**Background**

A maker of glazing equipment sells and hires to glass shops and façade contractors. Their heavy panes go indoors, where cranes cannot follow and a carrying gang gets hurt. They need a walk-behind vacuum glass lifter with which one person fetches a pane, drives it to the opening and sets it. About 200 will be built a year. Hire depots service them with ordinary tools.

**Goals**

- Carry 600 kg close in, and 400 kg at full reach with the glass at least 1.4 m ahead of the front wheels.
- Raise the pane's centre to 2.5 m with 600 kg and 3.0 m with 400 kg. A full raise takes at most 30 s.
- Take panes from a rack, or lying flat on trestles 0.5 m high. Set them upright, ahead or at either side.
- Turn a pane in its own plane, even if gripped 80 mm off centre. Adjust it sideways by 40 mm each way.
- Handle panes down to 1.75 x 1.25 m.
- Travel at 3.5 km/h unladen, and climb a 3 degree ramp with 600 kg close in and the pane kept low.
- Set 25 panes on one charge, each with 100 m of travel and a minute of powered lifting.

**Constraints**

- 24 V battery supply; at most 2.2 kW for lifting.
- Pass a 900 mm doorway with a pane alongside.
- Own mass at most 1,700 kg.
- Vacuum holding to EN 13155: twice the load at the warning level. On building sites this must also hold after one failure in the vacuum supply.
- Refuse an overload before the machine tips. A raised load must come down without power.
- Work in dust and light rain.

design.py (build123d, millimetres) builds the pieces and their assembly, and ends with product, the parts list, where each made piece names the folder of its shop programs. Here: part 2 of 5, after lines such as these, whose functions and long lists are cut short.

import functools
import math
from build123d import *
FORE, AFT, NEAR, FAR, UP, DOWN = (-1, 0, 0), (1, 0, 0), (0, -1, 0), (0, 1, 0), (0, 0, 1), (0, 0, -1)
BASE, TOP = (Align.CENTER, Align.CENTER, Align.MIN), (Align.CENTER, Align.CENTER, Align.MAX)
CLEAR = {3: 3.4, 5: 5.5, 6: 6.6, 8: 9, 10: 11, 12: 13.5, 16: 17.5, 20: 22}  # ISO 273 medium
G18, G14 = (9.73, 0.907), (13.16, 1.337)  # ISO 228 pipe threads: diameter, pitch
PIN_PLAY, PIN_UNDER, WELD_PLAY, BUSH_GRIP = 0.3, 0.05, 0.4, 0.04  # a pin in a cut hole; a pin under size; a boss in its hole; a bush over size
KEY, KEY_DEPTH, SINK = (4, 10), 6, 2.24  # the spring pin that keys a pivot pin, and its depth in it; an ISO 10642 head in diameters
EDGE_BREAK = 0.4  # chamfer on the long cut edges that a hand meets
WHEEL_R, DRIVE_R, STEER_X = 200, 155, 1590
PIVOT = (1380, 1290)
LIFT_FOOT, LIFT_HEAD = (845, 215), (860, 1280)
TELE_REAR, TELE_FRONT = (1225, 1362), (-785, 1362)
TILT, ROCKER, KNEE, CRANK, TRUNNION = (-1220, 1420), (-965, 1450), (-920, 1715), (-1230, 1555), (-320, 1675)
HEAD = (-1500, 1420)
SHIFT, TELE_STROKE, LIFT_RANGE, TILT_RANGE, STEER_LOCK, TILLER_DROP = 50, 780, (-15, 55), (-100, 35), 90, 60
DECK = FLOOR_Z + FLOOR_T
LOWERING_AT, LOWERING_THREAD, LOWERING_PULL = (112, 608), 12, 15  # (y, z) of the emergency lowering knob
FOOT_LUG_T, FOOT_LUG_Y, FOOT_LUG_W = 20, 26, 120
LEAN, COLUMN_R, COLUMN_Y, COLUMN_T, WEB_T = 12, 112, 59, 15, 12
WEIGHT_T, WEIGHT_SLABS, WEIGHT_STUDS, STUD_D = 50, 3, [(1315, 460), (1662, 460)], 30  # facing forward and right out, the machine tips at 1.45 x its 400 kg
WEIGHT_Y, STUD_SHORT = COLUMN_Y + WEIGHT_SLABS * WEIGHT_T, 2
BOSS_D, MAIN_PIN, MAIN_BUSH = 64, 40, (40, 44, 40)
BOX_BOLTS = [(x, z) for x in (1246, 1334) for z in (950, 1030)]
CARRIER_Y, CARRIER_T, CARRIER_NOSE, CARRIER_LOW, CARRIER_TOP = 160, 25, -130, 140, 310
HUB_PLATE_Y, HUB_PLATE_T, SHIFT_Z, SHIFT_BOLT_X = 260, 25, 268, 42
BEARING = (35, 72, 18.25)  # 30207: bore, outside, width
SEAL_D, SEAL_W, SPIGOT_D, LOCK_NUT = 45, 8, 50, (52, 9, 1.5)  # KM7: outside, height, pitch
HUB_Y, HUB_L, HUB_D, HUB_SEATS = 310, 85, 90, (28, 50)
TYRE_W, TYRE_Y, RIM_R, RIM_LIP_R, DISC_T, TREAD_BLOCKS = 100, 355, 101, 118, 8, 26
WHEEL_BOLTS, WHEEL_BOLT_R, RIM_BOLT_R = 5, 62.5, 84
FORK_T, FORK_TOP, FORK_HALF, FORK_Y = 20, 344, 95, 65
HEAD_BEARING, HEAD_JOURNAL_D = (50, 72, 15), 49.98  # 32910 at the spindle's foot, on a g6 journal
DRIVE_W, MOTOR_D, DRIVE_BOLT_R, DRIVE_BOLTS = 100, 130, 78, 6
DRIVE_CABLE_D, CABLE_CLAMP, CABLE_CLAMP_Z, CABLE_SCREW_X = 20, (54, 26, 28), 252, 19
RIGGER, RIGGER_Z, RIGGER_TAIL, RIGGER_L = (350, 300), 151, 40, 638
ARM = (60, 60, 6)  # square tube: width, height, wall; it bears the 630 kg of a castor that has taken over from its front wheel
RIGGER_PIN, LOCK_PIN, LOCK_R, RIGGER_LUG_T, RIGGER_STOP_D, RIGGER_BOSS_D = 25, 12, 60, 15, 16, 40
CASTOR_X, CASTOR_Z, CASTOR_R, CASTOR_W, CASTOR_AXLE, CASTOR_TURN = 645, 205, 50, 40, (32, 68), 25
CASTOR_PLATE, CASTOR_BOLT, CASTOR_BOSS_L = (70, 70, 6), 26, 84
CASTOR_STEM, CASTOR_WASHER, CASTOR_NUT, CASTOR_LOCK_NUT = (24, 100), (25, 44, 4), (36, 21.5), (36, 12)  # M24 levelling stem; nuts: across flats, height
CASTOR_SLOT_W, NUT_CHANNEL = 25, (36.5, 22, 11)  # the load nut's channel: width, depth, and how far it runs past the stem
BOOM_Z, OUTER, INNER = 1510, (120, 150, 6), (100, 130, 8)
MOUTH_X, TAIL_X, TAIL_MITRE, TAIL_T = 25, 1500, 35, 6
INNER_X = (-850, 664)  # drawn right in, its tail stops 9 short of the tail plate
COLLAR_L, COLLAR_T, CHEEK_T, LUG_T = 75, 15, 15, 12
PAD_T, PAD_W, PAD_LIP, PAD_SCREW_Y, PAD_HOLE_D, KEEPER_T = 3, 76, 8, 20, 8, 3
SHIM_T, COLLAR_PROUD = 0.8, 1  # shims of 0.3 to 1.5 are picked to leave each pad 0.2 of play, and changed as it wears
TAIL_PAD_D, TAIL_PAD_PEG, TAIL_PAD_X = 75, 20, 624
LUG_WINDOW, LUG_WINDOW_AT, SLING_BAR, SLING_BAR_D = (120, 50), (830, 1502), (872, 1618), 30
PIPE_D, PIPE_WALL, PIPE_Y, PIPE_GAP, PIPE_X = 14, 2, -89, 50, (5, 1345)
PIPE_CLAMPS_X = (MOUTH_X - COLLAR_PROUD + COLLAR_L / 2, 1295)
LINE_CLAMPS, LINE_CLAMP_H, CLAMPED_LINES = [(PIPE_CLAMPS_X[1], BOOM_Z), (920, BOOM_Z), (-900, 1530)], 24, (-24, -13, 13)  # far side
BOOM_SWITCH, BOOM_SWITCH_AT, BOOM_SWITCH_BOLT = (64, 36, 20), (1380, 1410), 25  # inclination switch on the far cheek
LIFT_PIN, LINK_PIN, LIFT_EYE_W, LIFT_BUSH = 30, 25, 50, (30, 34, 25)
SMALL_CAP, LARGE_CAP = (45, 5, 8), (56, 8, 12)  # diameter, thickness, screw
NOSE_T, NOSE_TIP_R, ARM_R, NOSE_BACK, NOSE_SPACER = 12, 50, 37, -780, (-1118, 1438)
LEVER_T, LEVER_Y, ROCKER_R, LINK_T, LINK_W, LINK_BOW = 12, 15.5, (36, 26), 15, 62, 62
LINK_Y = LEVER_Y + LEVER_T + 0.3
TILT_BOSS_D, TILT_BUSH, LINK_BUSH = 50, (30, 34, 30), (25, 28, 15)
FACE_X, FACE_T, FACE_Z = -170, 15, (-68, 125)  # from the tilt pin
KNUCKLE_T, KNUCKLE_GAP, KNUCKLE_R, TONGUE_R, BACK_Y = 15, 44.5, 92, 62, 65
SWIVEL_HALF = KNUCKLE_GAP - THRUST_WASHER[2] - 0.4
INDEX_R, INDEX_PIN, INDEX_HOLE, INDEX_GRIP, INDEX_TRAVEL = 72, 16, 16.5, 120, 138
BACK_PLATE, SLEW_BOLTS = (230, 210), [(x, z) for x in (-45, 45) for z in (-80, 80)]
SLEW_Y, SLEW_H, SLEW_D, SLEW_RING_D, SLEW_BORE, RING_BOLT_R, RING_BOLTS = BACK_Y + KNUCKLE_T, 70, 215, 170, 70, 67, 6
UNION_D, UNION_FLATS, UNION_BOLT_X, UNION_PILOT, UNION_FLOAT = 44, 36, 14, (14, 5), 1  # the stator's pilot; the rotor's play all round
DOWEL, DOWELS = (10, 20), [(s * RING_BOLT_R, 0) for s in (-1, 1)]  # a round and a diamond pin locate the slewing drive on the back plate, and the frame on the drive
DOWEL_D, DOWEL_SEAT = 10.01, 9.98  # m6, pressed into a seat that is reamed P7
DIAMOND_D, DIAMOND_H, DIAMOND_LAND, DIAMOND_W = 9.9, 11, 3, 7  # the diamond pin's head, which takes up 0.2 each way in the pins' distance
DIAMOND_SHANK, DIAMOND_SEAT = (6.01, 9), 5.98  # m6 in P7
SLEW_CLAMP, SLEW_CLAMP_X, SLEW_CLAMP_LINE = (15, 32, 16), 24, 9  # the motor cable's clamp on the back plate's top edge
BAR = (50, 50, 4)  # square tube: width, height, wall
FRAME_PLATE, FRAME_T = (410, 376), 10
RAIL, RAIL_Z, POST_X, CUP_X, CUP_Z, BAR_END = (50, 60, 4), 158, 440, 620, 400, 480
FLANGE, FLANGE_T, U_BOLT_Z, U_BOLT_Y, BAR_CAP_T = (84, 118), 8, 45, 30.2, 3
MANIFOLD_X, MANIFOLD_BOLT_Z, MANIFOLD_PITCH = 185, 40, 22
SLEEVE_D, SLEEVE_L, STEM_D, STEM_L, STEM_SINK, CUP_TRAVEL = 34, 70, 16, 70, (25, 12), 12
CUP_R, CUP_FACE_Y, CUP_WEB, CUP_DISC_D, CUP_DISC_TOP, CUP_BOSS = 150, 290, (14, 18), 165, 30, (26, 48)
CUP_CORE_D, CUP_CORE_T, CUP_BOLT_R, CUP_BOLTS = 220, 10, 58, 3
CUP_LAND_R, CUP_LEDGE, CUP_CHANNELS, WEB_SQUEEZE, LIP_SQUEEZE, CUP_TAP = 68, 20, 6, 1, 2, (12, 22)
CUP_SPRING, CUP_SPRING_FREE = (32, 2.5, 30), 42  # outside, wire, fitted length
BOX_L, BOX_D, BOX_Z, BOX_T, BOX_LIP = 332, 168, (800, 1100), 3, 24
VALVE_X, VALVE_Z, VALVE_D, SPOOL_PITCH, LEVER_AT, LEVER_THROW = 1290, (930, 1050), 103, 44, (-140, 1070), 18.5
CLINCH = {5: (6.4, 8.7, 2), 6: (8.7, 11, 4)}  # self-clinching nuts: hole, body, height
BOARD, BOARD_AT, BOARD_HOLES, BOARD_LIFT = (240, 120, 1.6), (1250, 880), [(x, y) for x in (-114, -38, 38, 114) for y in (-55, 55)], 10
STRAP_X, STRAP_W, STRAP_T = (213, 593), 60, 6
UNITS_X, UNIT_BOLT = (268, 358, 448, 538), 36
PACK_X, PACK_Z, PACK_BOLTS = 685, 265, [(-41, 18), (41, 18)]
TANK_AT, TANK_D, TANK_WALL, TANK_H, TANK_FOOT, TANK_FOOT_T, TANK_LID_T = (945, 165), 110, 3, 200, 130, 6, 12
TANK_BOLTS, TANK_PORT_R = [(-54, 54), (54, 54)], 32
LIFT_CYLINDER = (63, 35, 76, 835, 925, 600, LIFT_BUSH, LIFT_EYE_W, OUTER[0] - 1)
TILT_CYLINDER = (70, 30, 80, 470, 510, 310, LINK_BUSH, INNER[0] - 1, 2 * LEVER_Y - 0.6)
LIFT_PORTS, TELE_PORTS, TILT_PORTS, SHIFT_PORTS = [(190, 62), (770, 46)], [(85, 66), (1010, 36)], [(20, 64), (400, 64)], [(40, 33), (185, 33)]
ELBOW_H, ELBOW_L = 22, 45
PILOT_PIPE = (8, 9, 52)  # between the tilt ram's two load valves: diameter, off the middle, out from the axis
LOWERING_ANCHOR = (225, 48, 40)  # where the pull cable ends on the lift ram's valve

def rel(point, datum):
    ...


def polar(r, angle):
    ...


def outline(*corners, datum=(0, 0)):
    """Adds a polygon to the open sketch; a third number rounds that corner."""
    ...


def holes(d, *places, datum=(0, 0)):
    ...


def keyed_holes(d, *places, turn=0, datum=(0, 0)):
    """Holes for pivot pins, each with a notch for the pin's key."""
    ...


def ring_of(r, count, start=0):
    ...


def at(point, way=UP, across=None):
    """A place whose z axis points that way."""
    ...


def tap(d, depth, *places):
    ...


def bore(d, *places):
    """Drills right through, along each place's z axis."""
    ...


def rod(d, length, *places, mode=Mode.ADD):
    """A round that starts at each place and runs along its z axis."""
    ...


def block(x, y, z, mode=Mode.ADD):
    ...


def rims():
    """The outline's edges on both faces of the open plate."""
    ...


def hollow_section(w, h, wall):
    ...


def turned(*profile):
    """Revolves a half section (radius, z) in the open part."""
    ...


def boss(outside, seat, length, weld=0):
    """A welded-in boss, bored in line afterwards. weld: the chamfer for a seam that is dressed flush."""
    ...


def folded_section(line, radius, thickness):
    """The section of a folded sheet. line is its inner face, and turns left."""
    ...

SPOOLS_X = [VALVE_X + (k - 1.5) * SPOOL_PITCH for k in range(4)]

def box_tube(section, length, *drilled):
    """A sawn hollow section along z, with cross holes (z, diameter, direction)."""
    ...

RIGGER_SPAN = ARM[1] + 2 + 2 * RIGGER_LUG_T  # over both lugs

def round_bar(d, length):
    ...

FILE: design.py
def make_outrigger():
    return box_tube(ARM, RIGGER_L, (RIGGER_TAIL, RIGGER_BOSS_D, FAR), (RIGGER_TAIL + LOCK_R, LOCK_PIN + 0.5, FAR))


def make_rigger_boss():
    """Hands the outrigger's moment to the hinge pin"""
    return boss(RIGGER_BOSS_D - WELD_PLAY / 2, RIGGER_PIN, ARM[1] + 1, 4)


CASTOR_BOSS_X = RIGGER_L - RIGGER_TAIL  # from the hinge


def make_castor_boss():
    """The outrigger's solid end, from x = 0. Its open slot takes the castor's stem, upside down when stowed. For work the castor is rolled in upright, with its load nut in the
    channel, which keeps the nut from turning: turning the stem sets the wheel from 3 above the floor to 25 below it. The lock nut's washer drops into a recess, so nothing slides out."""
    stem, top, (wide, deep, past) = CASTOR_X - CASTOR_BOSS_X, ARM[1] / 2, NUT_CHANNEL
    with BuildPart() as part:
        block((0, CASTOR_BOSS_L), (-ARM[0] / 2, ARM[0] / 2), (-top, top))
        for end, width, depth in ((stem, CASTOR_SLOT_W, ARM[1]), (stem - past, wide, deep)):
            with BuildSketch(Plane.XY.offset(-top)):
                SlotCenterPoint((CASTOR_BOSS_L, 0), (end, 0), width)
            extrude(amount=depth, mode=Mode.SUBTRACT)
        rod(CASTOR_WASHER[1] + 1, CASTOR_WASHER[2], at((stem, 0, top), DOWN), mode=Mode.SUBTRACT)
    return part.part


# ---------------------------------------------------------------- boom
def make_outer_boom():
    """Telescoping tube, bought with its inside weld bead scarfed."""
    length = TAIL_X - MOUTH_X
    with BuildPart() as tube:
        with BuildSketch():
            hollow_section(*OUTER)
        extrude(amount=length + OUTER[1])
        split(bisect_by=Plane((0, 0, length), z_dir=(0, *polar(1, 90 - TAIL_MITRE))), keep=Keep.BOTTOM)
    return tube.part


def make_tail_plate():
    with BuildPart() as plate:
        with BuildSketch():
            RectangleRounded(OUTER[0] - 4, round(OUTER[1] / math.cos(math.radians(TAIL_MITRE))) - 5, 8)
        extrude(amount=TAIL_T)
    return plate.part


def make_collar_bar():
    """Four of these frame the boom's mouth; x = 0 stands just proud of it, for the shims' bend."""
    with BuildPart() as bar:
        with BuildSketch():
            Rectangle(COLLAR_L, OUTER[1], align=(Align.MIN, Align.CENTER))
            holes(8, (COLLAR_L / 2, 0))
        extrude(amount=COLLAR_T)
        tap(6, 14, *[at((0, s * PAD_SCREW_Y, COLLAR_T / 2), FORE) for s in (-1, 1)])
    return bar.part


PAD_HIGH = OUTER[2] + COLLAR_T  # from the tube's inner face to the collar's top
SHIM_LINE = [(COLLAR_L, 0), (0, 0), (0, -PAD_HIGH)]


def make_mouth_pad():
    """Its shim lies on z = 0 and x = 0; the lip is screwed to the collar through holes that allow for thicker and thinner shims."""
    with BuildPart() as pad:
        block((-PAD_LIP, COLLAR_L), (-PAD_W / 2, PAD_W / 2), (-PAD_T, 0))
        block((-PAD_LIP, 0), (-PAD_W / 2, PAD_W / 2), (0, PAD_HIGH + SHIM_T))
        bore(PAD_HOLE_D, *[at((0, s * PAD_SCREW_Y, PAD_HIGH + SHIM_T - COLLAR_T / 2), FORE) for s in (-1, 1)])
    return pad.part


def make_mouth_shim():
    """An angle between a mouth pad and the boom, held by the pad's screws."""
    with BuildPart() as shim:
        with BuildSketch():
            add(folded_section(SHIM_LINE, SHIM_T, SHIM_T))
        extrude(amount=PAD_W)
        bore(CLEAR[6], *[at((0, COLLAR_T / 2 - PAD_HIGH, PAD_W / 2 + s * PAD_SCREW_Y), FORE) for s in (-1, 1)])
    return shim.part


def make_pad_keeper():
    """Spreads the screws' force over the pad's lip."""
    with BuildPart() as keeper:
        with BuildSketch():
            RectangleRounded(PAD_W, COLLAR_T, 2)
            holes(CLEAR[6], (-PAD_SCREW_Y, 0), (PAD_SCREW_Y, 0))
        extrude(amount=KEEPER_T)
    return keeper.part


def make_tail_pad():
    r, peg = TAIL_PAD_D / 2, TAIL_PAD_PEG / 2 - 0.1
    with BuildPart() as pad:
        turned((0, PAD_T), (r - 1, PAD_T), (r, PAD_T - 1), (r, 0), (peg, 0), (peg, 2 - INNER[2]), (peg - 1, 1 - INNER[2]), (0, 1 - INNER[2]))
    return pad.part


def make_tail_shim():
    return make_ring(TAIL_PAD_PEG + 0.5, TAIL_PAD_D, SHIM_T)


def make_boom_cheek():
    with BuildPart() as cheek:
        with BuildSketch():
            outline((-182, 245, 35), (-182, -18, 40), (-112, -75), (-70, -128, 90), (112, -128, 120), (150, 170, 60), (105, 245, 25))
            keyed_holes(MAIN_PIN, (0, 0))
            keyed_holes(LINK_PIN, TELE_REAR, turn=90, datum=PIVOT)
            holes(8, (PIPE_CLAMPS_X[1], BOOM_Z), datum=PIVOT)
            holes(5, *[(BOOM_SWITCH_AT[0] + s * BOOM_SWITCH_BOLT, BOOM_SWITCH_AT[1]) for s in (-1, 1)], datum=PIVOT)
        extrude(amount=CHEEK_T)
        chamfer(rims(), EDGE_BREAK)
    return cheek.part


def make_lift_lug():
    low, high = BOOM_Z - OUTER[1] / 2, BOOM_Z + OUTER[1] / 2
    with BuildPart() as lug:
        with BuildSketch():
            outline((718, low, 40), (834, 1238, 36), (900, 1238, 36), (948, low, 40), (948, high, 20), (884, 1666, 32), (722, high, 10), datum=LIFT_HEAD)
            keyed_holes(LIFT_PIN, (0, 0))
            holes(8, LINE_CLAMPS[1], datum=LIFT_HEAD)
            with Locations(rel(LUG_WINDOW_AT, LIFT_HEAD)):
                RectangleRounded(*LUG_WINDOW, 20, mode=Mode.SUBTRACT)
        extrude(amount=LUG_T)
        chamfer(rims(), EDGE_BREAK)
    return lug.part


def make_sling_bar():
    return round_bar(SLING_BAR_D, OUTER[0])


def round_tube(d, wall, length):
    with BuildPart() as tube:
        Cylinder(d / 2, length, align=BASE)
        Cylinder(d / 2 - wall, length, align=BASE, mode=Mode.SUBTRACT)
    return tube.part


def make_oil_pipe():
    return round_tube(PIPE_D, PIPE_WALL, PIPE_X[1] - PIPE_X[0])


def make_inner_boom():
    return box_tube(INNER, INNER_X[1] - INNER_X[0], *[(TAIL_PAD_X - INNER_X[0], TAIL_PAD_PEG, way) for way in (AFT, FAR)])


def make_nose_cheek():
    top, under, low = TRUNNION[1] + ARM_R, TRUNNION[1] - ARM_R, TILT[1] - NOSE_TIP_R
    with BuildPart() as cheek:
        with BuildSketch():
            outline((TILT[0] - 92, low + 4, NOSE_TIP_R - 6), (-880, low - 4, 100), (TELE_FRONT[0] - 20, TELE_FRONT[1] - 34, 30), (TELE_FRONT[0] + 34, TELE_FRONT[1] - 34, 30),
                    (TELE_FRONT[0] + 34, TELE_FRONT[1] + 22, 15), (NOSE_BACK, 1412, 15), (NOSE_BACK, under, 25), (TRUNNION[0] + 62, under, ARM_R - 2),
                    (TRUNNION[0] + 62, top, ARM_R - 2), (-855, top, 20), (-888, 1642, 40), (-1275, 1455, 40), datum=TILT)
            keyed_holes(LIFT_PIN, TILT, ROCKER, turn=90, datum=TILT)
            keyed_holes(LINK_PIN, TRUNNION, TELE_FRONT, turn=90, datum=TILT)
            holes(CLEAR[16], NOSE_SPACER, datum=TILT)
            holes(8, LINE_CLAMPS[2], datum=TILT)
        extrude(amount=NOSE_T)
        chamfer(rims(), EDGE_BREAK)
    return cheek.part


def tapped_bar(length, d, screw, depth, under=PIN_UNDER):
    """A pin, tapped at both ends; origin in its middle."""
    with BuildPart() as pin:
        Cylinder((d - under) / 2, length)
        chamfer(pin.edges().filter_by(GeomType.CIRCLE), 1)
        tap(screw, depth, at((0, 0, length / 2)), at((0, 0, -length / 2), DOWN))
    return pin.part


NOSE_SPACER_BAR = (30, 16, 27)  # diameter, thread, its depth


def make_nose_spacer():
    return tapped_bar(INNER[0], *NOSE_SPACER_BAR, 0)


# Pins: diameter, length between the caps, end cap
PINS = {"Boom pin": (MAIN_PIN, OUTER[0] + 2 * CHEEK_T, LARGE_CAP), "Swivel pin": (MAIN_PIN, 2 * (KNUCKLE_GAP + KNUCKLE_T), LARGE_CAP),
        "Weight stud": (STUD_D, 2 * WEIGHT_Y, LARGE_CAP), "Lift head pin": (LIFT_PIN, OUTER[0] + 2 * LUG_T, SMALL_CAP), "Telescope pin": (LINK_PIN, OUTER[0] + 2 * CHEEK_T, SMALL_CAP),
        "Nose pin": (LINK_PIN, INNER[0] + 2 * NOSE_T, SMALL_CAP), "Tilt pin": (LIFT_PIN, INNER[0] + 2 * NOSE_T, SMALL_CAP),
        "Link pin": (LINK_PIN, 2 * (LINK_Y + LINK_T) + 0.4, SMALL_CAP), "Rigger pin": (RIGGER_PIN, RIGGER_SPAN, SMALL_CAP)}
# A keyed pin stands still in its cut holes, and only the bushes move on it. The key's place, from the pin's middle
KEYS = {name: PINS[name][1] / 2 - 6 for name in ("Boom pin", "Swivel pin", "Lift head pin", "Telescope pin", "Nose pin", "Tilt pin")} | {"Link pin": LEVER_Y + LEVER_T / 2}


def key_seat(name):
    """The floor of a pin's key hole."""
    return at((PINS[name][0] / 2 - KEY_DEPTH, 0, KEYS[name]), AFT)


def pin_sizes(name):
    d, _, (_, _, screw) = PINS[name]
    return d, screw, 2 * screw + 2


def pivot_pin(name):
    if name == "Weight stud":  # bright bar, cut short so that its caps clamp the slabs
        return tapped_bar(PINS[name][1] - STUD_SHORT, *pin_sizes(name), 0)
    with BuildPart() as pin:
        add(tapped_bar(PINS[name][1], *pin_sizes(name)))
        if name in KEYS:
            rod(KEY[0], KEY[1], key_seat(name), mode=Mode.SUBTRACT)
            with Locations(key_seat(name)):
                Cone(0, KEY[0] / 2, 0.3 * KEY[0], align=TOP, mode=Mode.SUBTRACT)  # the drill's point
    return pin.part


def make_boom_pin():
    return pivot_pin("Boom pin")


def make_swivel_pin():
    return pivot_pin("Swivel pin")


def make_weight_stud():
    return pivot_pin("Weight stud")


def make_lift_head_pin():
    return pivot_pin("Lift head pin")


def make_telescope_pin():
    return pivot_pin("Telescope pin")


def make_nose_pin():
    return pivot_pin("Nose pin")


def make_tilt_pin():
    return pivot_pin("Tilt pin")


def make_link_pin():
    return pivot_pin("Link pin")


def make_rigger_pin():
    return pivot_pin("Rigger pin")


def end_cap(d, thickness, screw):
    hole, sink = CLEAR[screw] / 2, SINK * screw / 2
    with BuildPart() as cap:
        turned((hole, 0), (d / 2, 0), (d / 2, thickness - 1.5), (d / 2 - 1.5, thickness), (sink, thickness), (hole, thickness - sink + hole))
    return cap.part


def make_small_cap():
    return end_cap(*SMALL_CAP)


def make_large_cap():
    return end_cap(*LARGE_CAP)


# ---------------------------------------------------------------- tilt linkage and head
ROCKER_L, LINK_L = math.dist(ROCKER, KNEE), math.dist(CRANK, KNEE)


def make_rocker_plate():
    with BuildPart() as plate:
        with BuildSketch():
            taper = math.degrees(math.acos((ROCKER_R[0] - ROCKER_R[1]) / ROCKER_L))
            (x0, y0), (x1, y1) = polar(ROCKER_R[0], taper), polar(ROCKER_R[1], taper)
            outline((x0, -y0), (ROCKER_L + x1, -y1), (ROCKER_L + x1, y1), (x0, y0))
            Circle(ROCKER_R[0])
            with Locations((ROCKER_L, 0)):
                Circle(ROCKER_R[1])
            holes(TILT_BOSS_D + WELD_PLAY, (0, 0))
            keyed_holes(LINK_PIN, (ROCKER_L, 0), turn=180)
        extrude(amount=LEVER_T)
    return plate.part


def make_tilt_boss():
    return boss(TILT_BOSS_D, TILT_BUSH[1], INNER[0] - 1)


def make_tilt_link():
    with BuildPart() as link:
        with BuildSketch():
            SlotArc(Edge.make_three_point_arc((0, 0), (LINK_L / 2, LINK_BOW), (LINK_L, 0)), LINK_W)
            holes(LINK_BUSH[1], (0, 0), (LINK_L, 0))
        extrude(amount=LINK_T)
        chamfer(rims(), EDGE_BREAK)
    return link.part


def make_bracket_plate():
    x, z = rel(CRANK, TILT)
    with BuildPart() as plate:
        with BuildSketch():
            outline((FACE_X, FACE_Z[0] + 6), (48, FACE_Z[0] + 6, 45), (48, 20, 60), (x + 28, z + 32, 24), (x - 32, z + 32, 24), (x - 62, FACE_Z[1] - 6, 20), (FACE_X, FACE_Z[1] - 6))
            holes(TILT_BOSS_D + WELD_PLAY, (0, 0))
            keyed_holes(LINK_PIN, (x, z), turn=-90)
            holes(32, (-118, 84))
        extrude(amount=LEVER_T)
    return plate.part


def make_bracket_face():
    with BuildPart() as plate:
        with BuildSketch():
            with Locations((0, sum(FACE_Z) / 2)):
                RectangleRounded(2 * BACK_Y, FACE_Z[1] - FACE_Z[0], 8)
        extrude(amount=FACE_T)
    return plate.part


def make_tongue():
    root = TILT[0] + FACE_X - FACE_T - HEAD[0]
    with BuildPart() as tongue:
        with BuildSketch():
            Rectangle(root, 2 * TONGUE_R, align=(Align.MIN, Align.CENTER))
            Circle(TONGUE_R)
            holes(BOSS_D + WELD_PLAY, (0, 0))
            holes(INDEX_HOLE, (INDEX_R, 0))
        extrude(amount=KNUCKLE_T)
    return tongue.part


def make_swivel_boss():
    return boss(BOSS_D, MAIN_BUSH[1], 2 * SWIVEL_HALF, 3)


def make_knuckle_plate():
    with BuildPart() as plate:
        with BuildSketch():
            Circle(KNUCKLE_R)
            split(bisect_by=Plane.XZ)
            Rectangle(2 * KNUCKLE_R, BACK_Y, align=(Align.CENTER, Align.MIN))
            keyed_holes(MAIN_PIN, (0, 0))
            holes(INDEX_HOLE, *[polar(INDEX_R, a) for a in (0, -90, -180)])
        extrude(amount=KNUCKLE_T)
    return plate.part


def make_back_plate():
    with BuildPart() as plate:
        with BuildSketch():
            RectangleRounded(*BACK_PLATE, 30)
            holes(CLEAR[12], *SLEW_BOLTS)
            holes(CLEAR[6], (-UNION_BOLT_X, 0), (UNION_BOLT_X, 0))
            holes(UNION_PILOT[0], (0, 0))
            holes(DOWEL_SEAT, DOWELS[0])
            holes(DIAMOND_SEAT, DOWELS[1])
        extrude(amount=KNUCKLE_T)
        tap(6, 12, at((SLEW_CLAMP_X, BACK_PLATE[1] / 2, KNUCKLE_T / 2), FAR))
    return plate.part


MANIFOLD_BOLTS = [(s * MANIFOLD_X, z * MANIFOLD_BOLT_Z) for s in (-1, 1) for z in (-1, 1)]


def make_frame_plate():
    with BuildPart() as plate:
        with BuildSketch():
            RectangleRounded(*FRAME_PLATE, 6)
            with BuildSketch(mode=Mode.SUBTRACT):  # its flats turn the union's rotor, and leave it free to find its own axis
                Circle(UNION_D / 2 + UNION_FLOAT)
                Rectangle(2 * UNION_D, UNION_FLATS + 2 * UNION_FLOAT, mode=Mode.INTERSECT)
            holes(DOWEL_SEAT, DOWELS[0])
            holes(DIAMOND_SEAT, DOWELS[1])
            holes(CLEAR[10], *ring_of(RING_BOLT_R, RING_BOLTS, 30))
            holes(5, *MANIFOLD_BOLTS)
        extrude(amount=FRAME_T)
        chamfer(rims(), EDGE_BREAK)
    return plate.part


RAIL_HALF = CUP_X - BAR[0] / 2 - FLANGE_T
POST_HALF, STUB_Z = RAIL_Z - RAIL[1] / 2, RAIL_Z + RAIL[1] / 2
VENT_D = 5


def make_frame_rail():
    return box_tube(RAIL, 2 * RAIL_HALF)


def make_frame_post():
    with BuildPart() as post:
        add(box_tube(BAR, 2 * POST_HALF))
        rod(VENT_D, BAR[0], at((0, 0, POST_HALF), FAR), mode=Mode.SUBTRACT)
    return post.part


def make_rail_flange():
    with BuildPart() as flange:
        with BuildSketch():
            RectangleRounded(*FLANGE, 6)
            holes(CLEAR[10], *[(y * U_BOLT_Y, z * U_BOLT_Z) for y in (-1, 1) for z in (-1, 1)])
            holes(12, (0, 0))
        extrude(amount=FLANGE_T)
    return flange.part


def make_middle_arm():
    return box_tube(BAR, BAR_END - STUB_Z, (CUP_Z - STUB_Z, SLEEVE_D, FAR))


def make_crossbar():
    return box_tube(BAR, 2 * BAR_END, *[(BAR_END + s * CUP_Z, SLEEVE_D, FAR) for s in (-1, 1)])


def make_bar_cap():
    with BuildPart() as cap:
        with BuildSketch():
            RectangleRounded(BAR[0] - 3, BAR[1] - 3, 5)
            holes(VENT_D, (0, 0))
        extrude(amount=BAR_CAP_T)
    return cap.part


def make_cup_sleeve():
    r, guide, sink = (SLEEVE_D - WELD_PLAY / 2) / 2, STEM_D / 2, STEM_SINK[0] / 2
    with BuildPart() as sleeve:
        turned((sink, 0), (r - 0.5, 0), (r, 0.5), (r, SLEEVE_L - 0.5), (r - 0.5, SLEEVE_L), (guide + 0.5, SLEEVE_L), (guide, SLEEVE_L - 0.5), (guide, STEM_SINK[1]), (sink, STEM_SINK[1]))
    return sleeve.part


CUP_SCREWS, CUP_PORT, CORE_PORT_D = ring_of(CUP_BOLT_R, CUP_BOLTS, 90), (0, -CUP_BOLT_R), 6.5
CUP_CROWN = [(CUP_R, 2.5), (141, 14, 12), (122, 22, 60), (CUP_DISC_D / 2 + 2, 25)]


def make_cup_pad():
    """Moulded on its core; the glass lies at z = 0. Lip and web are drawn free, into what squeezes them. The core's rim bears on a ledge, and channels lead the vacuum out to the lip."""
    core, ledge, web = CUP_CORE_D / 2, CUP_WEB[0] - CUP_CORE_T, CUP_WEB[1] + WEB_SQUEEZE
    with BuildPart() as pad:
        turned((CUP_LAND_R + 0.5, CUP_WEB[0]), (core, CUP_WEB[0]), (core, ledge), (core - CUP_LEDGE, ledge), (core - CUP_LEDGE + 0.5, 0), (122, 0), (124, 9), (130, 9),
               (145, -LIP_SQUEEZE), (CUP_R, -LIP_SQUEEZE), *CUP_CROWN, (CUP_DISC_D / 2 + 0.5, web), (CUP_LAND_R + 0.5, web))
        with PolarLocations(core - CUP_LEDGE - 2, CUP_CHANNELS):
            Box(CUP_LEDGE + 18, 8, ledge, align=(Align.MIN, Align.CENTER, Align.CENTER), mode=Mode.SUBTRACT)
    return pad.part


def make_cup_core():
    with BuildPart() as core:
        with BuildSketch():
            Circle(CUP_CORE_D / 2)
            holes(8, *CUP_SCREWS)
            holes(CORE_PORT_D, CUP_PORT)
        extrude(amount=CUP_CORE_T)
    return core.part


def make_cup_disc():
    """Its land seats on the core, which sets the squeeze of the pad's web."""
    r, hub = CUP_DISC_D / 2, CUP_BOSS[0] / 2
    with BuildPart() as disc:
        turned((0, CUP_WEB[0]), (CUP_LAND_R - 0.5, CUP_WEB[0]), (CUP_LAND_R, CUP_WEB[0] + 0.5), (CUP_LAND_R, CUP_WEB[1]), (r - 0.5, CUP_WEB[1]), (r, CUP_WEB[1] + 0.5), (r, CUP_DISC_TOP - 3), (r - 3, CUP_DISC_TOP), (hub, CUP_DISC_TOP),
               (hub, CUP_BOSS[1] - 1), (hub - 1, CUP_BOSS[1]), (0, CUP_BOSS[1]))
        tap(*CUP_TAP, (0, 0, CUP_BOSS[1]))
        bore(CLEAR[8], *CUP_SCREWS)
        bore(G18[0], CUP_PORT)
    return disc.part


def make_cup_spring():
    return round_tube(*CUP_SPRING)


# ---------------------------------------------------------------- under the hood
def make_battery_strap():
    with BuildPart() as strap:
        with BuildSketch():
            with Locations((sum(STRAP_X) / 2 - STRAP_X[0], 0)):
                RectangleRounded(STRAP_X[1] - STRAP_X[0] + 24, STRAP_W, 6)
            holes(CLEAR[8], *[(x - STRAP_X[0], 0) for x in STRAP_X])
            holes(5, *[(x + s * UNIT_BOLT - STRAP_X[0], 0) for x in UNITS_X for s in (-1, 1)])
        extrude(amount=STRAP_T)
    return strap.part


def make_tank_shell():
    return round_tube(TANK_D, TANK_WALL, TANK_H)


def make_tank_foot():
    with BuildPart() as foot:
        with BuildSketch():
            RectangleRounded(TANK_FOOT, TANK_FOOT, 8)
            holes(CLEAR[8], *TANK_BOLTS)
        extrude(amount=TANK_FOOT_T)
    return foot.part


TANK_PORTS = ring_of(TANK_PORT_R, 3)  # release valve, check valve, the pump's switch


def make_tank_lid():
    with BuildPart() as lid:
        with BuildSketch():
            Circle(TANK_D / 2 + 5)
            holes(G18[0], *TANK_PORTS)
        extrude(amount=TANK_LID_T)
    return lid.part


def make_relay_board():
    with BuildPart() as board:
        with BuildSketch():
            Rectangle(*BOARD[:2])
            holes(3.2, *BOARD_HOLES)
        extrude(amount=BOARD[2])
    return board.part


# ---------------------------------------------------------------- standard parts
HEX = {5: (8, 3.5, 4.7), 6: (10, 4, 5.2), 8: (13, 5.3, 6.8), 10: (16, 6.4, 8.4), 12: (18, 7.5, 10.8), 16: (24, 10, 14.8), 20: (30, 12.5, 18)}  # across flats, head, nut
CAP_HEAD = {3: (5.5, 2.5), 5: (8.5, 4), 6: (10, 5), 8: (13, 6), 10: (16, 8), 12: (18, 10)}  # diameter, key
BUTTON_HEAD = {5: (9.5, 2.75, 3), 6: (10.5, 3.3, 4), 8: (14, 4.4, 5)}  # diameter, height, key


def hexagon(flats, z, height, mode=Mode.ADD):
    with BuildSketch(Plane.XY.offset(z)) as six:
        RegularPolygon(flats / 2, 6, major_radius=False)
    extrude(six.sketch, amount=height, mode=mode)


def make_screw(standard, d, length):
    with BuildPart() as screw:
        Cylinder(d / 2, length, align=TOP)
        chamfer(screw.edges().group_by(Axis.Z)[0], 0.1 * min(d, 6))
        if standard == "ISO4017":
            hexagon(HEX[d][0], 0, HEX[d][1])
        elif standard == "ISO4762":
            Cylinder(CAP_HEAD[d][0] / 2, d, align=BASE)
            hexagon(CAP_HEAD[d][1], d, -0.55 * d, Mode.SUBTRACT)
        elif standard == "ISO7380":
            head, high, key = BUTTON_HEAD[d]
            turned((0, 0), (head / 2, 0), (head / 2, 0.3 * high), (0.3 * head, high, high), (0, high))
            hexagon(key, high, -0.6 * high, Mode.SUBTRACT)
        elif standard == "ISO10642":
            Cone(d / 2, SINK * d / 2, (SINK - 1) * d / 2, align=TOP)
            hexagon({3: 2, 8: 5, 10: 6, 12: 8}[d], 0, -0.4 * d, Mode.SUBTRACT)
    return screw.part


def make_lock_nut(d):
    """ISO 7040."""
    flats, _, high = HEX[d]
    with BuildPart() as nut:
        hexagon(flats, 0, high)
        Cylinder(0.46 * flats, high + 0.3 * d, align=BASE)
        bore(d, (0, 0, 0))
    return nut.part


def make_plain_nut(flats, d, high):
    with BuildPart() as nut:
        hexagon(flats, 0, high)
        bore(d, (0, 0, 0))
    return nut.part


def make_clinch_nut(d):
    """Its shank lies under z = 0, in the sheet."""
    shank, body, high = CLINCH[d]
    with BuildPart() as nut:
        turned((d / 2, -0.9), (shank / 2, -0.9), (shank / 2, 0), (body / 2, 0), (body / 2, high), (d / 2, high))
    return nut.part


def make_ring(inside, outside, length):
    """A washer or a spacer."""
    return round_tube(outside, (outside - inside) / 2, length)


def make_bush(inside, seat, length):
    """A wrapped bush to ISO 3547, over size for its H7 seat."""
    return make_ring(inside, seat + BUSH_GRIP, length)


# ISO 355 taper roller bearings. Rings: the cup's width, the cone's, their corner. Races: the cup's angle, the rollers' lean, their apex. Rollers: from the apex, length, count.
TAPERS = {BEARING: ((15, 17, 1.5), (13.856, 11.931, -117.359), (129.395, 11.5, 17)), HEAD_BEARING: ((12, 15, 0.6), (12.83, 11.83, -137.7), (148, 9, 28))}


def race(z, angle, apex):
    return (z - apex) * math.tan(math.radians(angle))


def make_bearing_cup(size=BEARING):
    (wide, _, corner), (angle, _, apex), _ = TAPERS[size]
    r = size[1] / 2
    with BuildPart() as ring:
        turned((race(0, angle, apex) + 0.04, 0), (r, 0, corner), (r, wide), (race(wide, angle, apex) + 0.04, wide))
    return ring.part


def make_bearing_cone(size=BEARING):
    (_, wide, corner), (angle, roller_lean, apex), (out, long, count) = TAPERS[size]
    taper, r, end, middle = angle - roller_lean, size[0] / 2, size[2], apex + out * math.cos(math.radians(roller_lean))
    low, high = middle - long / 2, middle + long / 2
    r_low, r_high = (race(z, roller_lean - taper, apex) + 0.1 for z in (low, high))
    with BuildPart() as ring:
        turned((r, end - wide), (r_low + 1, end - wide), (r_low + 1, low), (r_low, low), (r_high, high), (r_high + 3, high), (r_high + 3, end), (r, end, corner))
        with Locations(*[Rot(0, 0, 360 * k / count) * Pos(0, 0, apex) * Rot(0, roller_lean, 0) * Pos(0, 0, out) for k in range(count)]):
            Cone(*[(out + s * long / 2) * math.tan(math.radians(taper)) for s in (-1, 1)], long)
    return ring.part


def make_bearing_nut():
    with BuildPart() as nut:
        turned((BEARING[0] / 2, 0), (22, 0), (LOCK_NUT[0] / 2, 2.5), (LOCK_NUT[0] / 2, LOCK_NUT[1]), (BEARING[0] / 2, LOCK_NUT[1]))
        with PolarLocations(LOCK_NUT[0] / 2, 4):
            Box(4, 5, LOCK_NUT[1], align=BASE, mode=Mode.SUBTRACT)
    return nut.part


def make_lip_seal(shaft=SEAL_D, wall=2.5):
    r, lip = BEARING[1] / 2, shaft / 2
    with BuildPart() as seal:
        turned((lip + 1, 0), (r, 0), (r, SEAL_W), (r - wall, SEAL_W), (r - wall, wall), (lip + 1 + wall, wall), (lip + 1 + wall, SEAL_W - 1), (lip + 1, SEAL_W - 1), (lip, SEAL_W - 2.5))
    return seal.part


def make_hub_cap():
    r = BEARING[1] / 2
    with BuildPart() as cap:
        turned((r - 1.5, -6), (r, -6), (r, 0), (r + 3, 0), (r + 3, 1.5), (r - 2, 1.5), (20, 6), (17, 14, 3), (0, 14), (0, 12.5), (15.8, 12.5, 1.5), (18.8, 4.7), (r - 1.5, 0))
    return cap.part

def make_clevis_pin(d, grip):
    """Headed, with a groove for its circlip just past the grip."""
    groove, wide = CIRCLIPS[d][0] / 2, CIRCLIPS[d][1] + 0.1
    r, end = d / 2 - PIN_UNDER / 2, -grip - wide - 3
    with BuildPart() as pin:
        turned((0, 4), (r + 3, 4), (r + 4, 3), (r + 4, 0), (r, 0), (r, -grip), (groove, -grip), (groove, -grip - wide), (r, -grip - wide), (r, end + 1), (r - 1, end), (0, end))
    return pin.part


CIRCLIPS = {10: (9.6, 1, 1.8, 3.3), 16: (15.2, 1, 2.2, 3.7), 65: (62, 2.5, 6.3, 7.8)}  # DIN 471: groove, thickness, width, lug


def make_circlip(d):
    groove, thick, wide, lug = CIRCLIPS[d]
    r, gap = groove / 2, min(0.2 * d, 7)
    with BuildPart() as clip:
        with BuildSketch():
            with Locations((0, 0.2 * wide)):
                Circle(r + 0.8 * wide)
            Rectangle(gap + 2 * lug, r + lug, align=(Align.CENTER, Align.MAX))
            Circle(r + lug, mode=Mode.INTERSECT)
            Circle(r, mode=Mode.SUBTRACT)
            Rectangle(gap, 2 * d, align=(Align.CENTER, Align.MAX), mode=Mode.SUBTRACT)
            holes(max(1.5, 0.4 * lug), *[(s * (gap + lug) / 2, -math.sqrt((r + lug / 2) ** 2 - ((gap + lug) / 2) ** 2)) for s in (-1, 1)])
        extrude(amount=-thick)
    return clip.part


def make_pin_key():
    """Slotted spring pin ISO 8752, as fitted."""
    with BuildPart() as key:
        add(round_tube(KEY[0], 0.8, KEY[1]))
        block((-0.25, 0.25), (0, KEY[0]), (0, KEY[1]), Mode.SUBTRACT)
    return key.part


def make_dowel():
    """ISO 8734, m6."""
    with BuildPart() as dowel:
        Cylinder(DOWEL_D / 2, DOWEL[1])
        chamfer(dowel.edges().filter_by(GeomType.CIRCLE), 0.8)
    return dowel.part


def make_diamond_pin():
    """Pressed in down to its shoulder at z = 0, with the head's lands square to the line to the round dowel, which runs along x."""
    half = [(DIAMOND_LAND / 2, -DIAMOND_D / 2), (DIAMOND_W / 2, 0), (DIAMOND_LAND / 2, DIAMOND_D / 2)]
    with BuildPart() as pin:
        Cylinder(DIAMOND_D / 2, DIAMOND_H, align=BASE)
        chamfer(pin.edges().sort_by(Axis.Z)[-1], 0.8)
        with BuildSketch():
            outline(*half, *[(-x, -y) for x, y in half])
        extrude(amount=DIAMOND_H, mode=Mode.INTERSECT)
        rod(*DIAMOND_SHANK, at((0, 0, 0), DOWN))
        chamfer(pin.edges().sort_by(Axis.Z)[0], 0.5)
    return pin.part


LOAD_PIN_HALF, LOAD_PIN_HEAD = FOOT_LUG_Y + FOOT_LUG_T, (50, 30)


def make_load_pin():
    """The lift ram's foot pin. Its head holds the amplifier and its key sets the measuring direction; origin in its middle"""
    r, half = (LIFT_PIN - PIN_UNDER) / 2, LOAD_PIN_HALF
    with BuildPart() as pin:
        turned((0, half), (r - 1, half), (r, half - 1), (r, -half), (LOAD_PIN_HEAD[0] / 2, -half), (LOAD_PIN_HEAD[0] / 2, -half - LOAD_PIN_HEAD[1], 2), (0, -half - LOAD_PIN_HEAD[1]))
        rod(KEY[0], LIFT_PIN / 2 + KEY[1] - KEY_DEPTH, at((0, 0, 6 - half), AFT))
        rod(12, LOAD_PIN_HEAD[0] / 2 + 15, at((0, 0, -half - LOAD_PIN_HEAD[1] / 2), FAR))
        tap(SMALL_CAP[2], 18, (0, 0, half))
    return pin.part


def make_lock_pin():
    r = LOCK_PIN / 2
    with BuildPart() as pin:
        turned((0, 14), (r + 5, 14, 3), (r + 5, 8, 2), (r + 1, 6), (r + 1, 3), (r + 4, 2), (r + 4, 0), (r, 0), (r, -RIGGER_SPAN - 3), (r - 2, -RIGGER_SPAN - 6), (0, -RIGGER_SPAN - 6))
    return pin.part


U_BOLT_L = BAR[0] + FLANGE_T + 15


def make_u_bolt():
    """Square U-bolt M10 for 50 mm tube; x = 0 bears on the tube."""
    with BuildPart() as bolt:
        with BuildLine():
            path = FilletPolyline((U_BOLT_L, -U_BOLT_Y), (-5, -U_BOLT_Y), (-5, U_BOLT_Y), (U_BOLT_L, U_BOLT_Y), radius=10)
        with BuildSketch(Plane((U_BOLT_L, -U_BOLT_Y, 0), z_dir=AFT)):
            Circle(5)
        sweep(path=path)
    return bolt.part


def make_cup_stem():
    """ISO 7379 shoulder screw; z = 0 under its head."""
    r = (STEM_D - PIN_UNDER) / 2
    with BuildPart() as stem:
        turned((0, 11), (11, 11), (12, 10), (12, 0), (r, 0), (r, -STEM_L), (6, -STEM_L), (6, -STEM_L - 17), (5, -STEM_L - 18), (0, -STEM_L - 18))
        hexagon(8, 11, -6, Mode.SUBTRACT)
    return stem.part


def make_index_pin():
    """Ball lock pin with a T handle; its two balls are drawn pressed in"""
    r, tip = INDEX_PIN / 2 - 0.03, -INDEX_GRIP - 14.5
    with BuildPart() as pin:
        turned((0, tip), (r - 1.5, tip), (r, tip + 1.5), (r, 0), (11, 0), (11, 3), (6, 3), (6, 28, 1), (0, 28))
        with BuildSketch(Plane.XY.offset(3)):
            SlotOverall(50, 23, rotation=90)
        extrude(amount=20)
    return pin.part


# ---------------------------------------------------------------- wheels
def make_front_tyre():
    """Solid tyre 4.00-8 about z, with staggered shoulder blocks."""
    w = TYRE_W / 2
    half = [(RIM_R, w - 14), (RIM_LIP_R, w - 14), (RIM_LIP_R, w - 7), (150, w + 1, 60), (WHEEL_R, w - 5, 18)]
    with BuildPart() as tyre:
        turned(*[(c[0], -c[1], *c[2:]) for c in half], *half[::-1])
        for side in (-1, 1):
            with Locations((0, 0, side * 32)):
                with PolarLocations(WHEEL_R, TREAD_BLOCKS, start_angle=side * 90 / TREAD_BLOCKS):
                    Box(20, 13, 44, mode=Mode.SUBTRACT)
    return tyre.part


def make_front_rim():
    """z = 0 seats on the hub's flange."""
    w, well = TYRE_W / 2 - 14, RIM_R - 4
    with BuildPart() as rim:
        turned((HUB_D / 2 + 0.2, 0), (well, 0), (well, -w - 4, 4), (RIM_LIP_R, -w - 4), (RIM_LIP_R, -w), (RIM_R, -w), (RIM_R, w), (RIM_LIP_R, w), (RIM_LIP_R, w + 4),
               (well, w + 4, 4), (well, DISC_T), (HUB_D / 2 + 0.2, DISC_T))
        rod(14, 6, *[at((*p, 0), DOWN) for p in ring_of(RIM_BOLT_R, WHEEL_BOLTS, 270)])  # weld nuts
        bore(CLEAR[12], *ring_of(WHEEL_BOLT_R, WHEEL_BOLTS, 90))
        bore(8, *ring_of(RIM_BOLT_R, WHEEL_BOLTS, 270))
    return rim.part


DRIVE_CORE_R, DRIVE_RIM_R, MOTOR_END = 104, 122, 104


def make_drive_motor():
    """Motor and reduction gear; z runs from the wheel's middle to the near side."""
    with BuildPart() as motor:
        turned((0, -42), (DRIVE_CORE_R, -42), (DRIVE_CORE_R, 46), (FORK_HALF - 3, 50), (FORK_HALF - 3, FORK_Y), (MOTOR_D / 2, FORK_Y), (MOTOR_D / 2, MOTOR_END), (0, MOTOR_END))
        tap(10, 18, *[(*p, FORK_Y) for p in ring_of(DRIVE_BOLT_R, DRIVE_BOLTS)])
    return motor.part


def make_drive_brake():
    r = MOTOR_D / 2 - 1
    with BuildPart() as brake:
        turned((0, MOTOR_END), (r, MOTOR_END), (r, MOTOR_END + 32, 5), (0, MOTOR_END + 32))
        rod(9, 8, *[(*p, MOTOR_END + 26) for p in ring_of(r - 14, 6, 20)], mode=Mode.SUBTRACT)
    return brake.part


def make_drive_rim():
    w = DRIVE_W / 2
    with BuildPart() as rim:
        turned((0, -w), (DRIVE_RIM_R, -w), (DRIVE_RIM_R, w), (DRIVE_RIM_R - 7, w), (DRIVE_RIM_R - 9, w - 8), (DRIVE_CORE_R + 0.1, w - 8), (DRIVE_CORE_R + 0.1, -42.1), (0, -42.1))
    return rim.part


def make_drive_tyre():
    w = DRIVE_W / 2
    with BuildPart() as tyre:
        turned((DRIVE_RIM_R, -w), (DRIVE_R, 4 - w, 12), (DRIVE_R, w - 4, 12), (DRIVE_RIM_R, w))
        with PolarLocations(DRIVE_R, 20):
            with Locations(Rot(25, 0, 0)):
                Box(6, 3, 64, mode=Mode.SUBTRACT)
    return tyre.part


def make_castor_stem():
    """The castor's top plate and swivel race, with the levelling stem that is bolted to it."""
    r, long, (*plate, thick) = CASTOR_STEM[0] / 2, CASTOR_STEM[1], CASTOR_PLATE
    with BuildPart() as stem:
        turned((0, -long), (r - 2, -long), (r, 2 - long), (r, thick), (28, thick), (28, 11, 2), (6, 11), (6, 16.2), (11, 16.2), (11, 17.5), (0, 17.5))
        with BuildSketch():
            RectangleRounded(*plate, 6)
        extrude(amount=thick)
        with BuildSketch(Plane.XY.offset(thick)):
            with GridLocations(2 * CASTOR_BOLT, 2 * CASTOR_BOLT, 2, 2):
                RegularPolygon(HEX[8][0] / 2, 6, major_radius=False)
        extrude(amount=4.5)
    return stem.part


def make_castor_fork():
    (x, z), gap = CASTOR_AXLE, CASTOR_W / 2 + 3
    with BuildPart() as fork:
        with BuildSketch(Plane.XZ):
            outline((-28, 11.1), (26, 11.1), (x + 14, z + 14, 12), (x - 14, z + 10, 10), (-28, 24, 8))
        extrude(amount=gap + 5, both=True)
        block((-40, 80), (-gap, gap), (16.1, 100), Mode.SUBTRACT)
        Cylinder(6.1, 60, mode=Mode.SUBTRACT)
        rod(12, 2 * gap + 18, at((x, -gap - 9, z), FAR))
    return fork.part


def make_castor_wheel():
    w = CASTOR_W / 2
    half = [(6.05, w + 2.8), (16, w + 2.8), (16, w - 4), (32, w - 4), (34, w), (CASTOR_R, w, 8)]
    with BuildPart() as wheel:
        turned(*[(c[0], -c[1], *c[2:]) for c in half], *half[::-1])
    return wheel.part


# ---------------------------------------------------------------- cylinders and hydraulics
PISTON_L, GLAND_L = 45, 55


def eye(pin, seat, width):
    rod(2 * pin, width, at((0, -width / 2, 0), FAR))
    rod(seat, width, at((0, -width / 2, 0), FAR), mode=Mode.SUBTRACT)


def port_bosses(ports, way):
    """Port bosses; a tall one is a load-holding valve."""
    for x, out in ports:
        place = at((x, 0, 0), way)
        with Locations(place):
            if out > 55:
                Box(56, 36, out, align=BASE)
            else:
                Cylinder(11, out, align=BASE)
        rod(G14[0], 11, place * Pos(0, 0, out - 11), mode=Mode.SUBTRACT)


def make_barrel(sizes, ports, way, tail=0):
    """The rear pin lies along y at the origin, and the rod leaves toward +x."""
    piston, shaft, tube, front, _, stroke, (pin, seat, _), width, _ = sizes
    start = -tail if tail else pin + 14
    with BuildPart() as barrel:
        rod(tube, front - 20 - start, at((start, 0, 0), AFT))
        rod(tube + 6, 14, at((front - 34, 0, 0), AFT))
        rod(tube - 16, 20, at((front - 20, 0, 0), AFT))
        chamfer(barrel.edges().sort_by(Axis.X)[0], 6 if tail else 2)
        block((0, pin + 14), (-min(width, tube) / 2 + 6, min(width, tube) / 2 - 6), (-0.7 * pin, 0.7 * pin))
        port_bosses(ports, way)
        eye(pin, seat, width)
        rod(piston, stroke + PISTON_L, at((front - GLAND_L, 0, 0), FORE), mode=Mode.SUBTRACT)
        rod(shaft + 0.1, GLAND_L, at((front, 0, 0), FORE), mode=Mode.SUBTRACT)
    return barrel.part


def make_lift_barrel():
    """Its valve block has a spring-shut lowering valve, which a pull cable opens."""
    (along, _), (top, off, out) = LIFT_PORTS[0], LOWERING_ANCHOR
    with BuildPart() as barrel:
        add(make_barrel(LIFT_CYLINDER, LIFT_PORTS, UP))
        rod(24, off + 10, at((along, 0, out), FAR))
        rod(12, top - along, at((along, off, out), AFT))
    return barrel.part


def make_tilt_barrel():
    """A counterbalance valve sits on each port, so no hose holds the load; each is piloted from the other's inlet through a steel pipe."""
    (rear, _), (front, _), (d, off, out) = *TILT_PORTS, PILOT_PIPE
    with BuildPart() as barrel:
        add(make_barrel(TILT_CYLINDER, TILT_PORTS, DOWN, 105))
        rod(d, front - rear - 40, *[at((rear + 20, s * off, -out), AFT) for s in (-1, 1)])
    return barrel.part


def make_piston_rod(sizes, neck=0):
    """Origin at its pin."""
    piston, shaft, _, front, closed, stroke, (pin, seat, _), _, width = sizes
    back = front - GLAND_L - stroke - PISTON_L - closed
    with BuildPart() as part:
        rod(piston - 0.1, PISTON_L, at((back, 0, 0), AFT))
        rod(shaft, -back - pin / 2 - 6, at((back, 0, 0), AFT))
        if neck:
            rod(shaft + 7, neck, at((-pin / 2 - 6, 0, 0), FORE))
        eye(pin, seat, width)
    return part.part


SHIFT_BORE, SHIFT_ROD, SHIFT_TUBE, SHIFT_FLANGE_T, SHIFT_GLAND = 40, 25, 50, 16, 32


def make_shift_barrel():
    """Front flange at x = 0; the barrel lies toward +x."""
    with BuildPart() as barrel:
        block((0, SHIFT_FLANGE_T), (-SHIFT_BOLT_X - 12, SHIFT_BOLT_X + 12), (-28, 28))
        rod(SHIFT_TUBE, 205, at((0, 0, 0), AFT))
        port_bosses(SHIFT_PORTS, UP)
        rod(SHIFT_BORE, 2 * SHIFT + PISTON_L, at((SHIFT_GLAND, 0, 0), AFT), mode=Mode.SUBTRACT)
        rod(SHIFT_ROD + 0.1, SHIFT_GLAND, at((0, 0, 0), AFT), mode=Mode.SUBTRACT)
        rod(CLEAR[10], SHIFT_FLANGE_T, *[at((0, s * SHIFT_BOLT_X, 0), AFT) for s in (-1, 1)], mode=Mode.SUBTRACT)
    return barrel.part


def make_shift_rod():
    end = CARRIER_Y - HUB_PLATE_Y
    with BuildPart() as part:
        rod(SHIFT_ROD, SHIFT_GLAND + SHIFT - end, at((end, 0, 0), AFT))
        rod(SHIFT_BORE - 0.1, PISTON_L, at((SHIFT_GLAND + SHIFT, 0, 0), AFT))
        tap(16, 28, at((end, 0, 0), FORE))
    return part.part


def make_hose_elbow():
    """G1/4 banjo with its crimped ferrule toward +x."""
    with BuildPart() as elbow:
        Cylinder(G14[0] / 2, 9, align=TOP)
        hexagon(19, 0, 8)
        Cylinder(10, ELBOW_H + 9, align=BASE)
        rod(11, ELBOW_L, at((0, 0, ELBOW_H), AFT))
        rod(17, 28, at((ELBOW_L - 28, 0, ELBOW_H), AFT))
    return elbow.part


COUPLING_L = 58


def make_pipe_coupling():
    """Cutting-ring union from pipe to hose; the pipe ends at z = 0."""
    with BuildPart() as union:
        hexagon(22, -12, 26)
        rod(17, COUPLING_L - 14, (0, 0, 14))
        Cylinder(PIPE_D / 2, 12, align=TOP, mode=Mode.SUBTRACT)
        bore(8, (0, 0, 0))
    return union.part


def make_clamp_block(length, width, high, lines, d, screw):
    """A split block clamp: z = 0 on its base, lines along x."""
    with BuildPart() as clamp:
        with BuildSketch():
            RectangleRounded(length, width, 4)
        extrude(amount=high)
        bore(d, *[at((0, y, high / 2), AFT) for y in lines])
        bore(CLEAR[screw], (0, 0, 0))
    return clamp.part


def make_cable_clamp():
    """Two halves round the drive cable, which runs along y; z = 0 on the fork leg."""
    with BuildPart() as clamp:
        with BuildSketch():
            RectangleRounded(*CABLE_CLAMP[:2], 4)
            holes(CLEAR[6], (-CABLE_SCREW_X, 0), (CABLE_SCREW_X, 0))
        extrude(amount=CABLE_CLAMP[2])
        bore(DRIVE_CABLE_D, at((0, 0, CABLE_CLAMP[2] / 2), FAR))
    return clamp.part


SECTIONS = dict(zip(("supply", "lift", "side shift", "telescope", "tilt"), [VALVE_X - 2.3 * SPOOL_PITCH, *SPOOLS_X]))  # front to rear; a ram takes both its hoses from one spool
VALVE_PORTS = {(name, port): (x, y) for name, x in SECTIONS.items() for port, y in (("A", -100), ("B", -140))}


def make_valve_bank():
    """Four spools with a relief valve and a lock-out valve; origin on its foot, under the middle spool gap."""
    y0, z0 = -COLUMN_Y - BOX_T, VALVE_Z[0]
    high, (ly, lz) = VALVE_Z[1] - z0, (LEVER_AT[0] - y0, LEVER_AT[1] - z0)
    with BuildPart() as valve:
        block((-2.7 * SPOOL_PITCH, 2.1 * SPOOL_PITCH), (-VALVE_D, 0), (0, high))
        for x in SPOOLS_X:
            x -= VALVE_X
            block((x - 14, x + 14), (ly - 18, ly + 18), (high, lz + 12))
            block((x - 6.2, x + 6.2), (ly - 18, ly + 18), (high + 4, lz + 12), Mode.SUBTRACT)
            rod(8, 28, at((x - 14, ly, lz), AFT))
        rod(19, 30, *[at((x - VALVE_X, y - y0, 0), DOWN) for x, y in VALVE_PORTS.values()])
        bore(CLEAR[8], *[at((x - VALVE_X, 0, z - z0), FAR) for x, z in BOX_BOLTS])
    return valve.part


def make_valve_lever():
    with BuildPart() as lever:
        rod(22, 12, at((-6, 0, 0), AFT))
        Cylinder(4.5, 112, align=BASE)
        rod(8.1, 12, at((-6, 0, 0), AFT), mode=Mode.SUBTRACT)
    return lever.part


def make_lever_knob():
    with BuildPart() as knob:
        turned((0, 112), (6, 112), (11, 142, 7), (0, 142))
    return knob.part


LOWERING_HEAD, LOWERING_TAIL = 8, 34


def make_lowering_bush():
    """The pull cable's bulkhead end; z = 0 on the wall."""
    with BuildPart() as bush:
        rod(LOWERING_THREAD, LOWERING_TAIL, at((0, 0, 0), DOWN))
        hexagon(19, 0, LOWERING_HEAD)
        rod(6.1, LOWERING_HEAD + LOWERING_TAIL - 4, at((0, 0, LOWERING_HEAD), DOWN), mode=Mode.SUBTRACT)
        rod(8.1, LOWERING_PULL + 4, (0, 0, 4 - LOWERING_TAIL), mode=Mode.SUBTRACT)
    return bush.part


def make_lowering_knob():
    foot, seat = 4 - LOWERING_TAIL, LOWERING_HEAD
    with BuildPart() as knob:
        turned((0, foot), (4, foot), (4, foot + 4), (3, foot + 4), (3, seat), (7, seat), (7, seat + 20, 4), (17, seat + 24, 3), (17, seat + 34, 4), (0, seat + 34))
    return knob.part


def make_power_pack():
    """Tank, pump block and motor along y; origin on the floor plate."""
    z = PACK_Z - DECK
    with BuildPart() as pack:
        rod(180, 205, at((0, -20, z), NEAR))
        rod(115, 170, at((0, 55, z), FAR))
        fillet(pack.edges().filter_by(GeomType.CIRCLE).group_by(Axis.Y)[0], 14)
        block((-62, 62), (-20, 55), (0, z + 65))
        rod(19, 25, (-20, 18, z + 65), (20, 18, z + 65))  # pressure and return
        rod(38, 30, (0, -170, z + 80))  # filler
        rod(10, 25, (-18, 200, z + 48), (18, 200, z + 48))  # terminals
        tap(10, 20, *[at((x, y, 0), DOWN) for x, y in PACK_BOLTS])
    return pack.part


# ---------------------------------------------------------------- rotator and vacuum
WORM_Z, WORM_Y, WORM_HALF, SLEW_BODY_H, UNION_SPLIT, UNION_END = -100, 33, 80, 50, 55, 106
SLEW_GEAR_L, SLEW_MOTOR_L = 70, 110  # the motor stays within 291 of the axis, and the cups' hoses outside 310


def make_slew_housing():
    """z is the axis, from the back plate; the worm lies below, along x."""
    with BuildPart() as housing:
        Cylinder(SLEW_D / 2, SLEW_BODY_H, align=BASE)
        rod(64, 2 * WORM_HALF, at((-WORM_HALF, -WORM_Z, WORM_Y), AFT))
        Cylinder(SLEW_BORE / 2, SLEW_BODY_H, align=BASE, mode=Mode.SUBTRACT)
        rod(SLEW_RING_D + 0.2, 30, (0, 0, SLEW_BODY_H - 14), mode=Mode.SUBTRACT)
        block((-16, 16), (-SLEW_D, 0), (0, 18), Mode.SUBTRACT)  # the hoses' way out
        tap(12, 20, *[at((x, y, 0), DOWN) for x, y in SLEW_BOLTS])
        rod(DOWEL[0] + 0.03, DOWEL[1] / 2 + 2, *DOWELS, mode=Mode.SUBTRACT)
    return housing.part


def make_slew_ring():
    with BuildPart() as ring:
        turned((SLEW_BORE / 2, SLEW_BODY_H - 13.9), (SLEW_RING_D / 2, SLEW_BODY_H - 13.9), (SLEW_RING_D / 2, SLEW_H), (SLEW_BORE / 2, SLEW_H))
        tap(10, 18, *[(*p, SLEW_H) for p in ring_of(RING_BOLT_R, RING_BOLTS, 30)])
        rod(DOWEL[0] + 0.03, DOWEL[1] / 2 + 2, *[at((*p, SLEW_H), DOWN) for p in DOWELS], mode=Mode.SUBTRACT)
    return ring.part


def make_slew_motor():
    with BuildPart() as motor:
        rod(56, SLEW_GEAR_L, at((WORM_HALF, -WORM_Z, WORM_Y), AFT))
        rod(62, SLEW_MOTOR_L, at((WORM_HALF + SLEW_GEAR_L, -WORM_Z, WORM_Y), AFT))
        chamfer(motor.edges().sort_by(Axis.X)[-1], 4)
    return motor.part
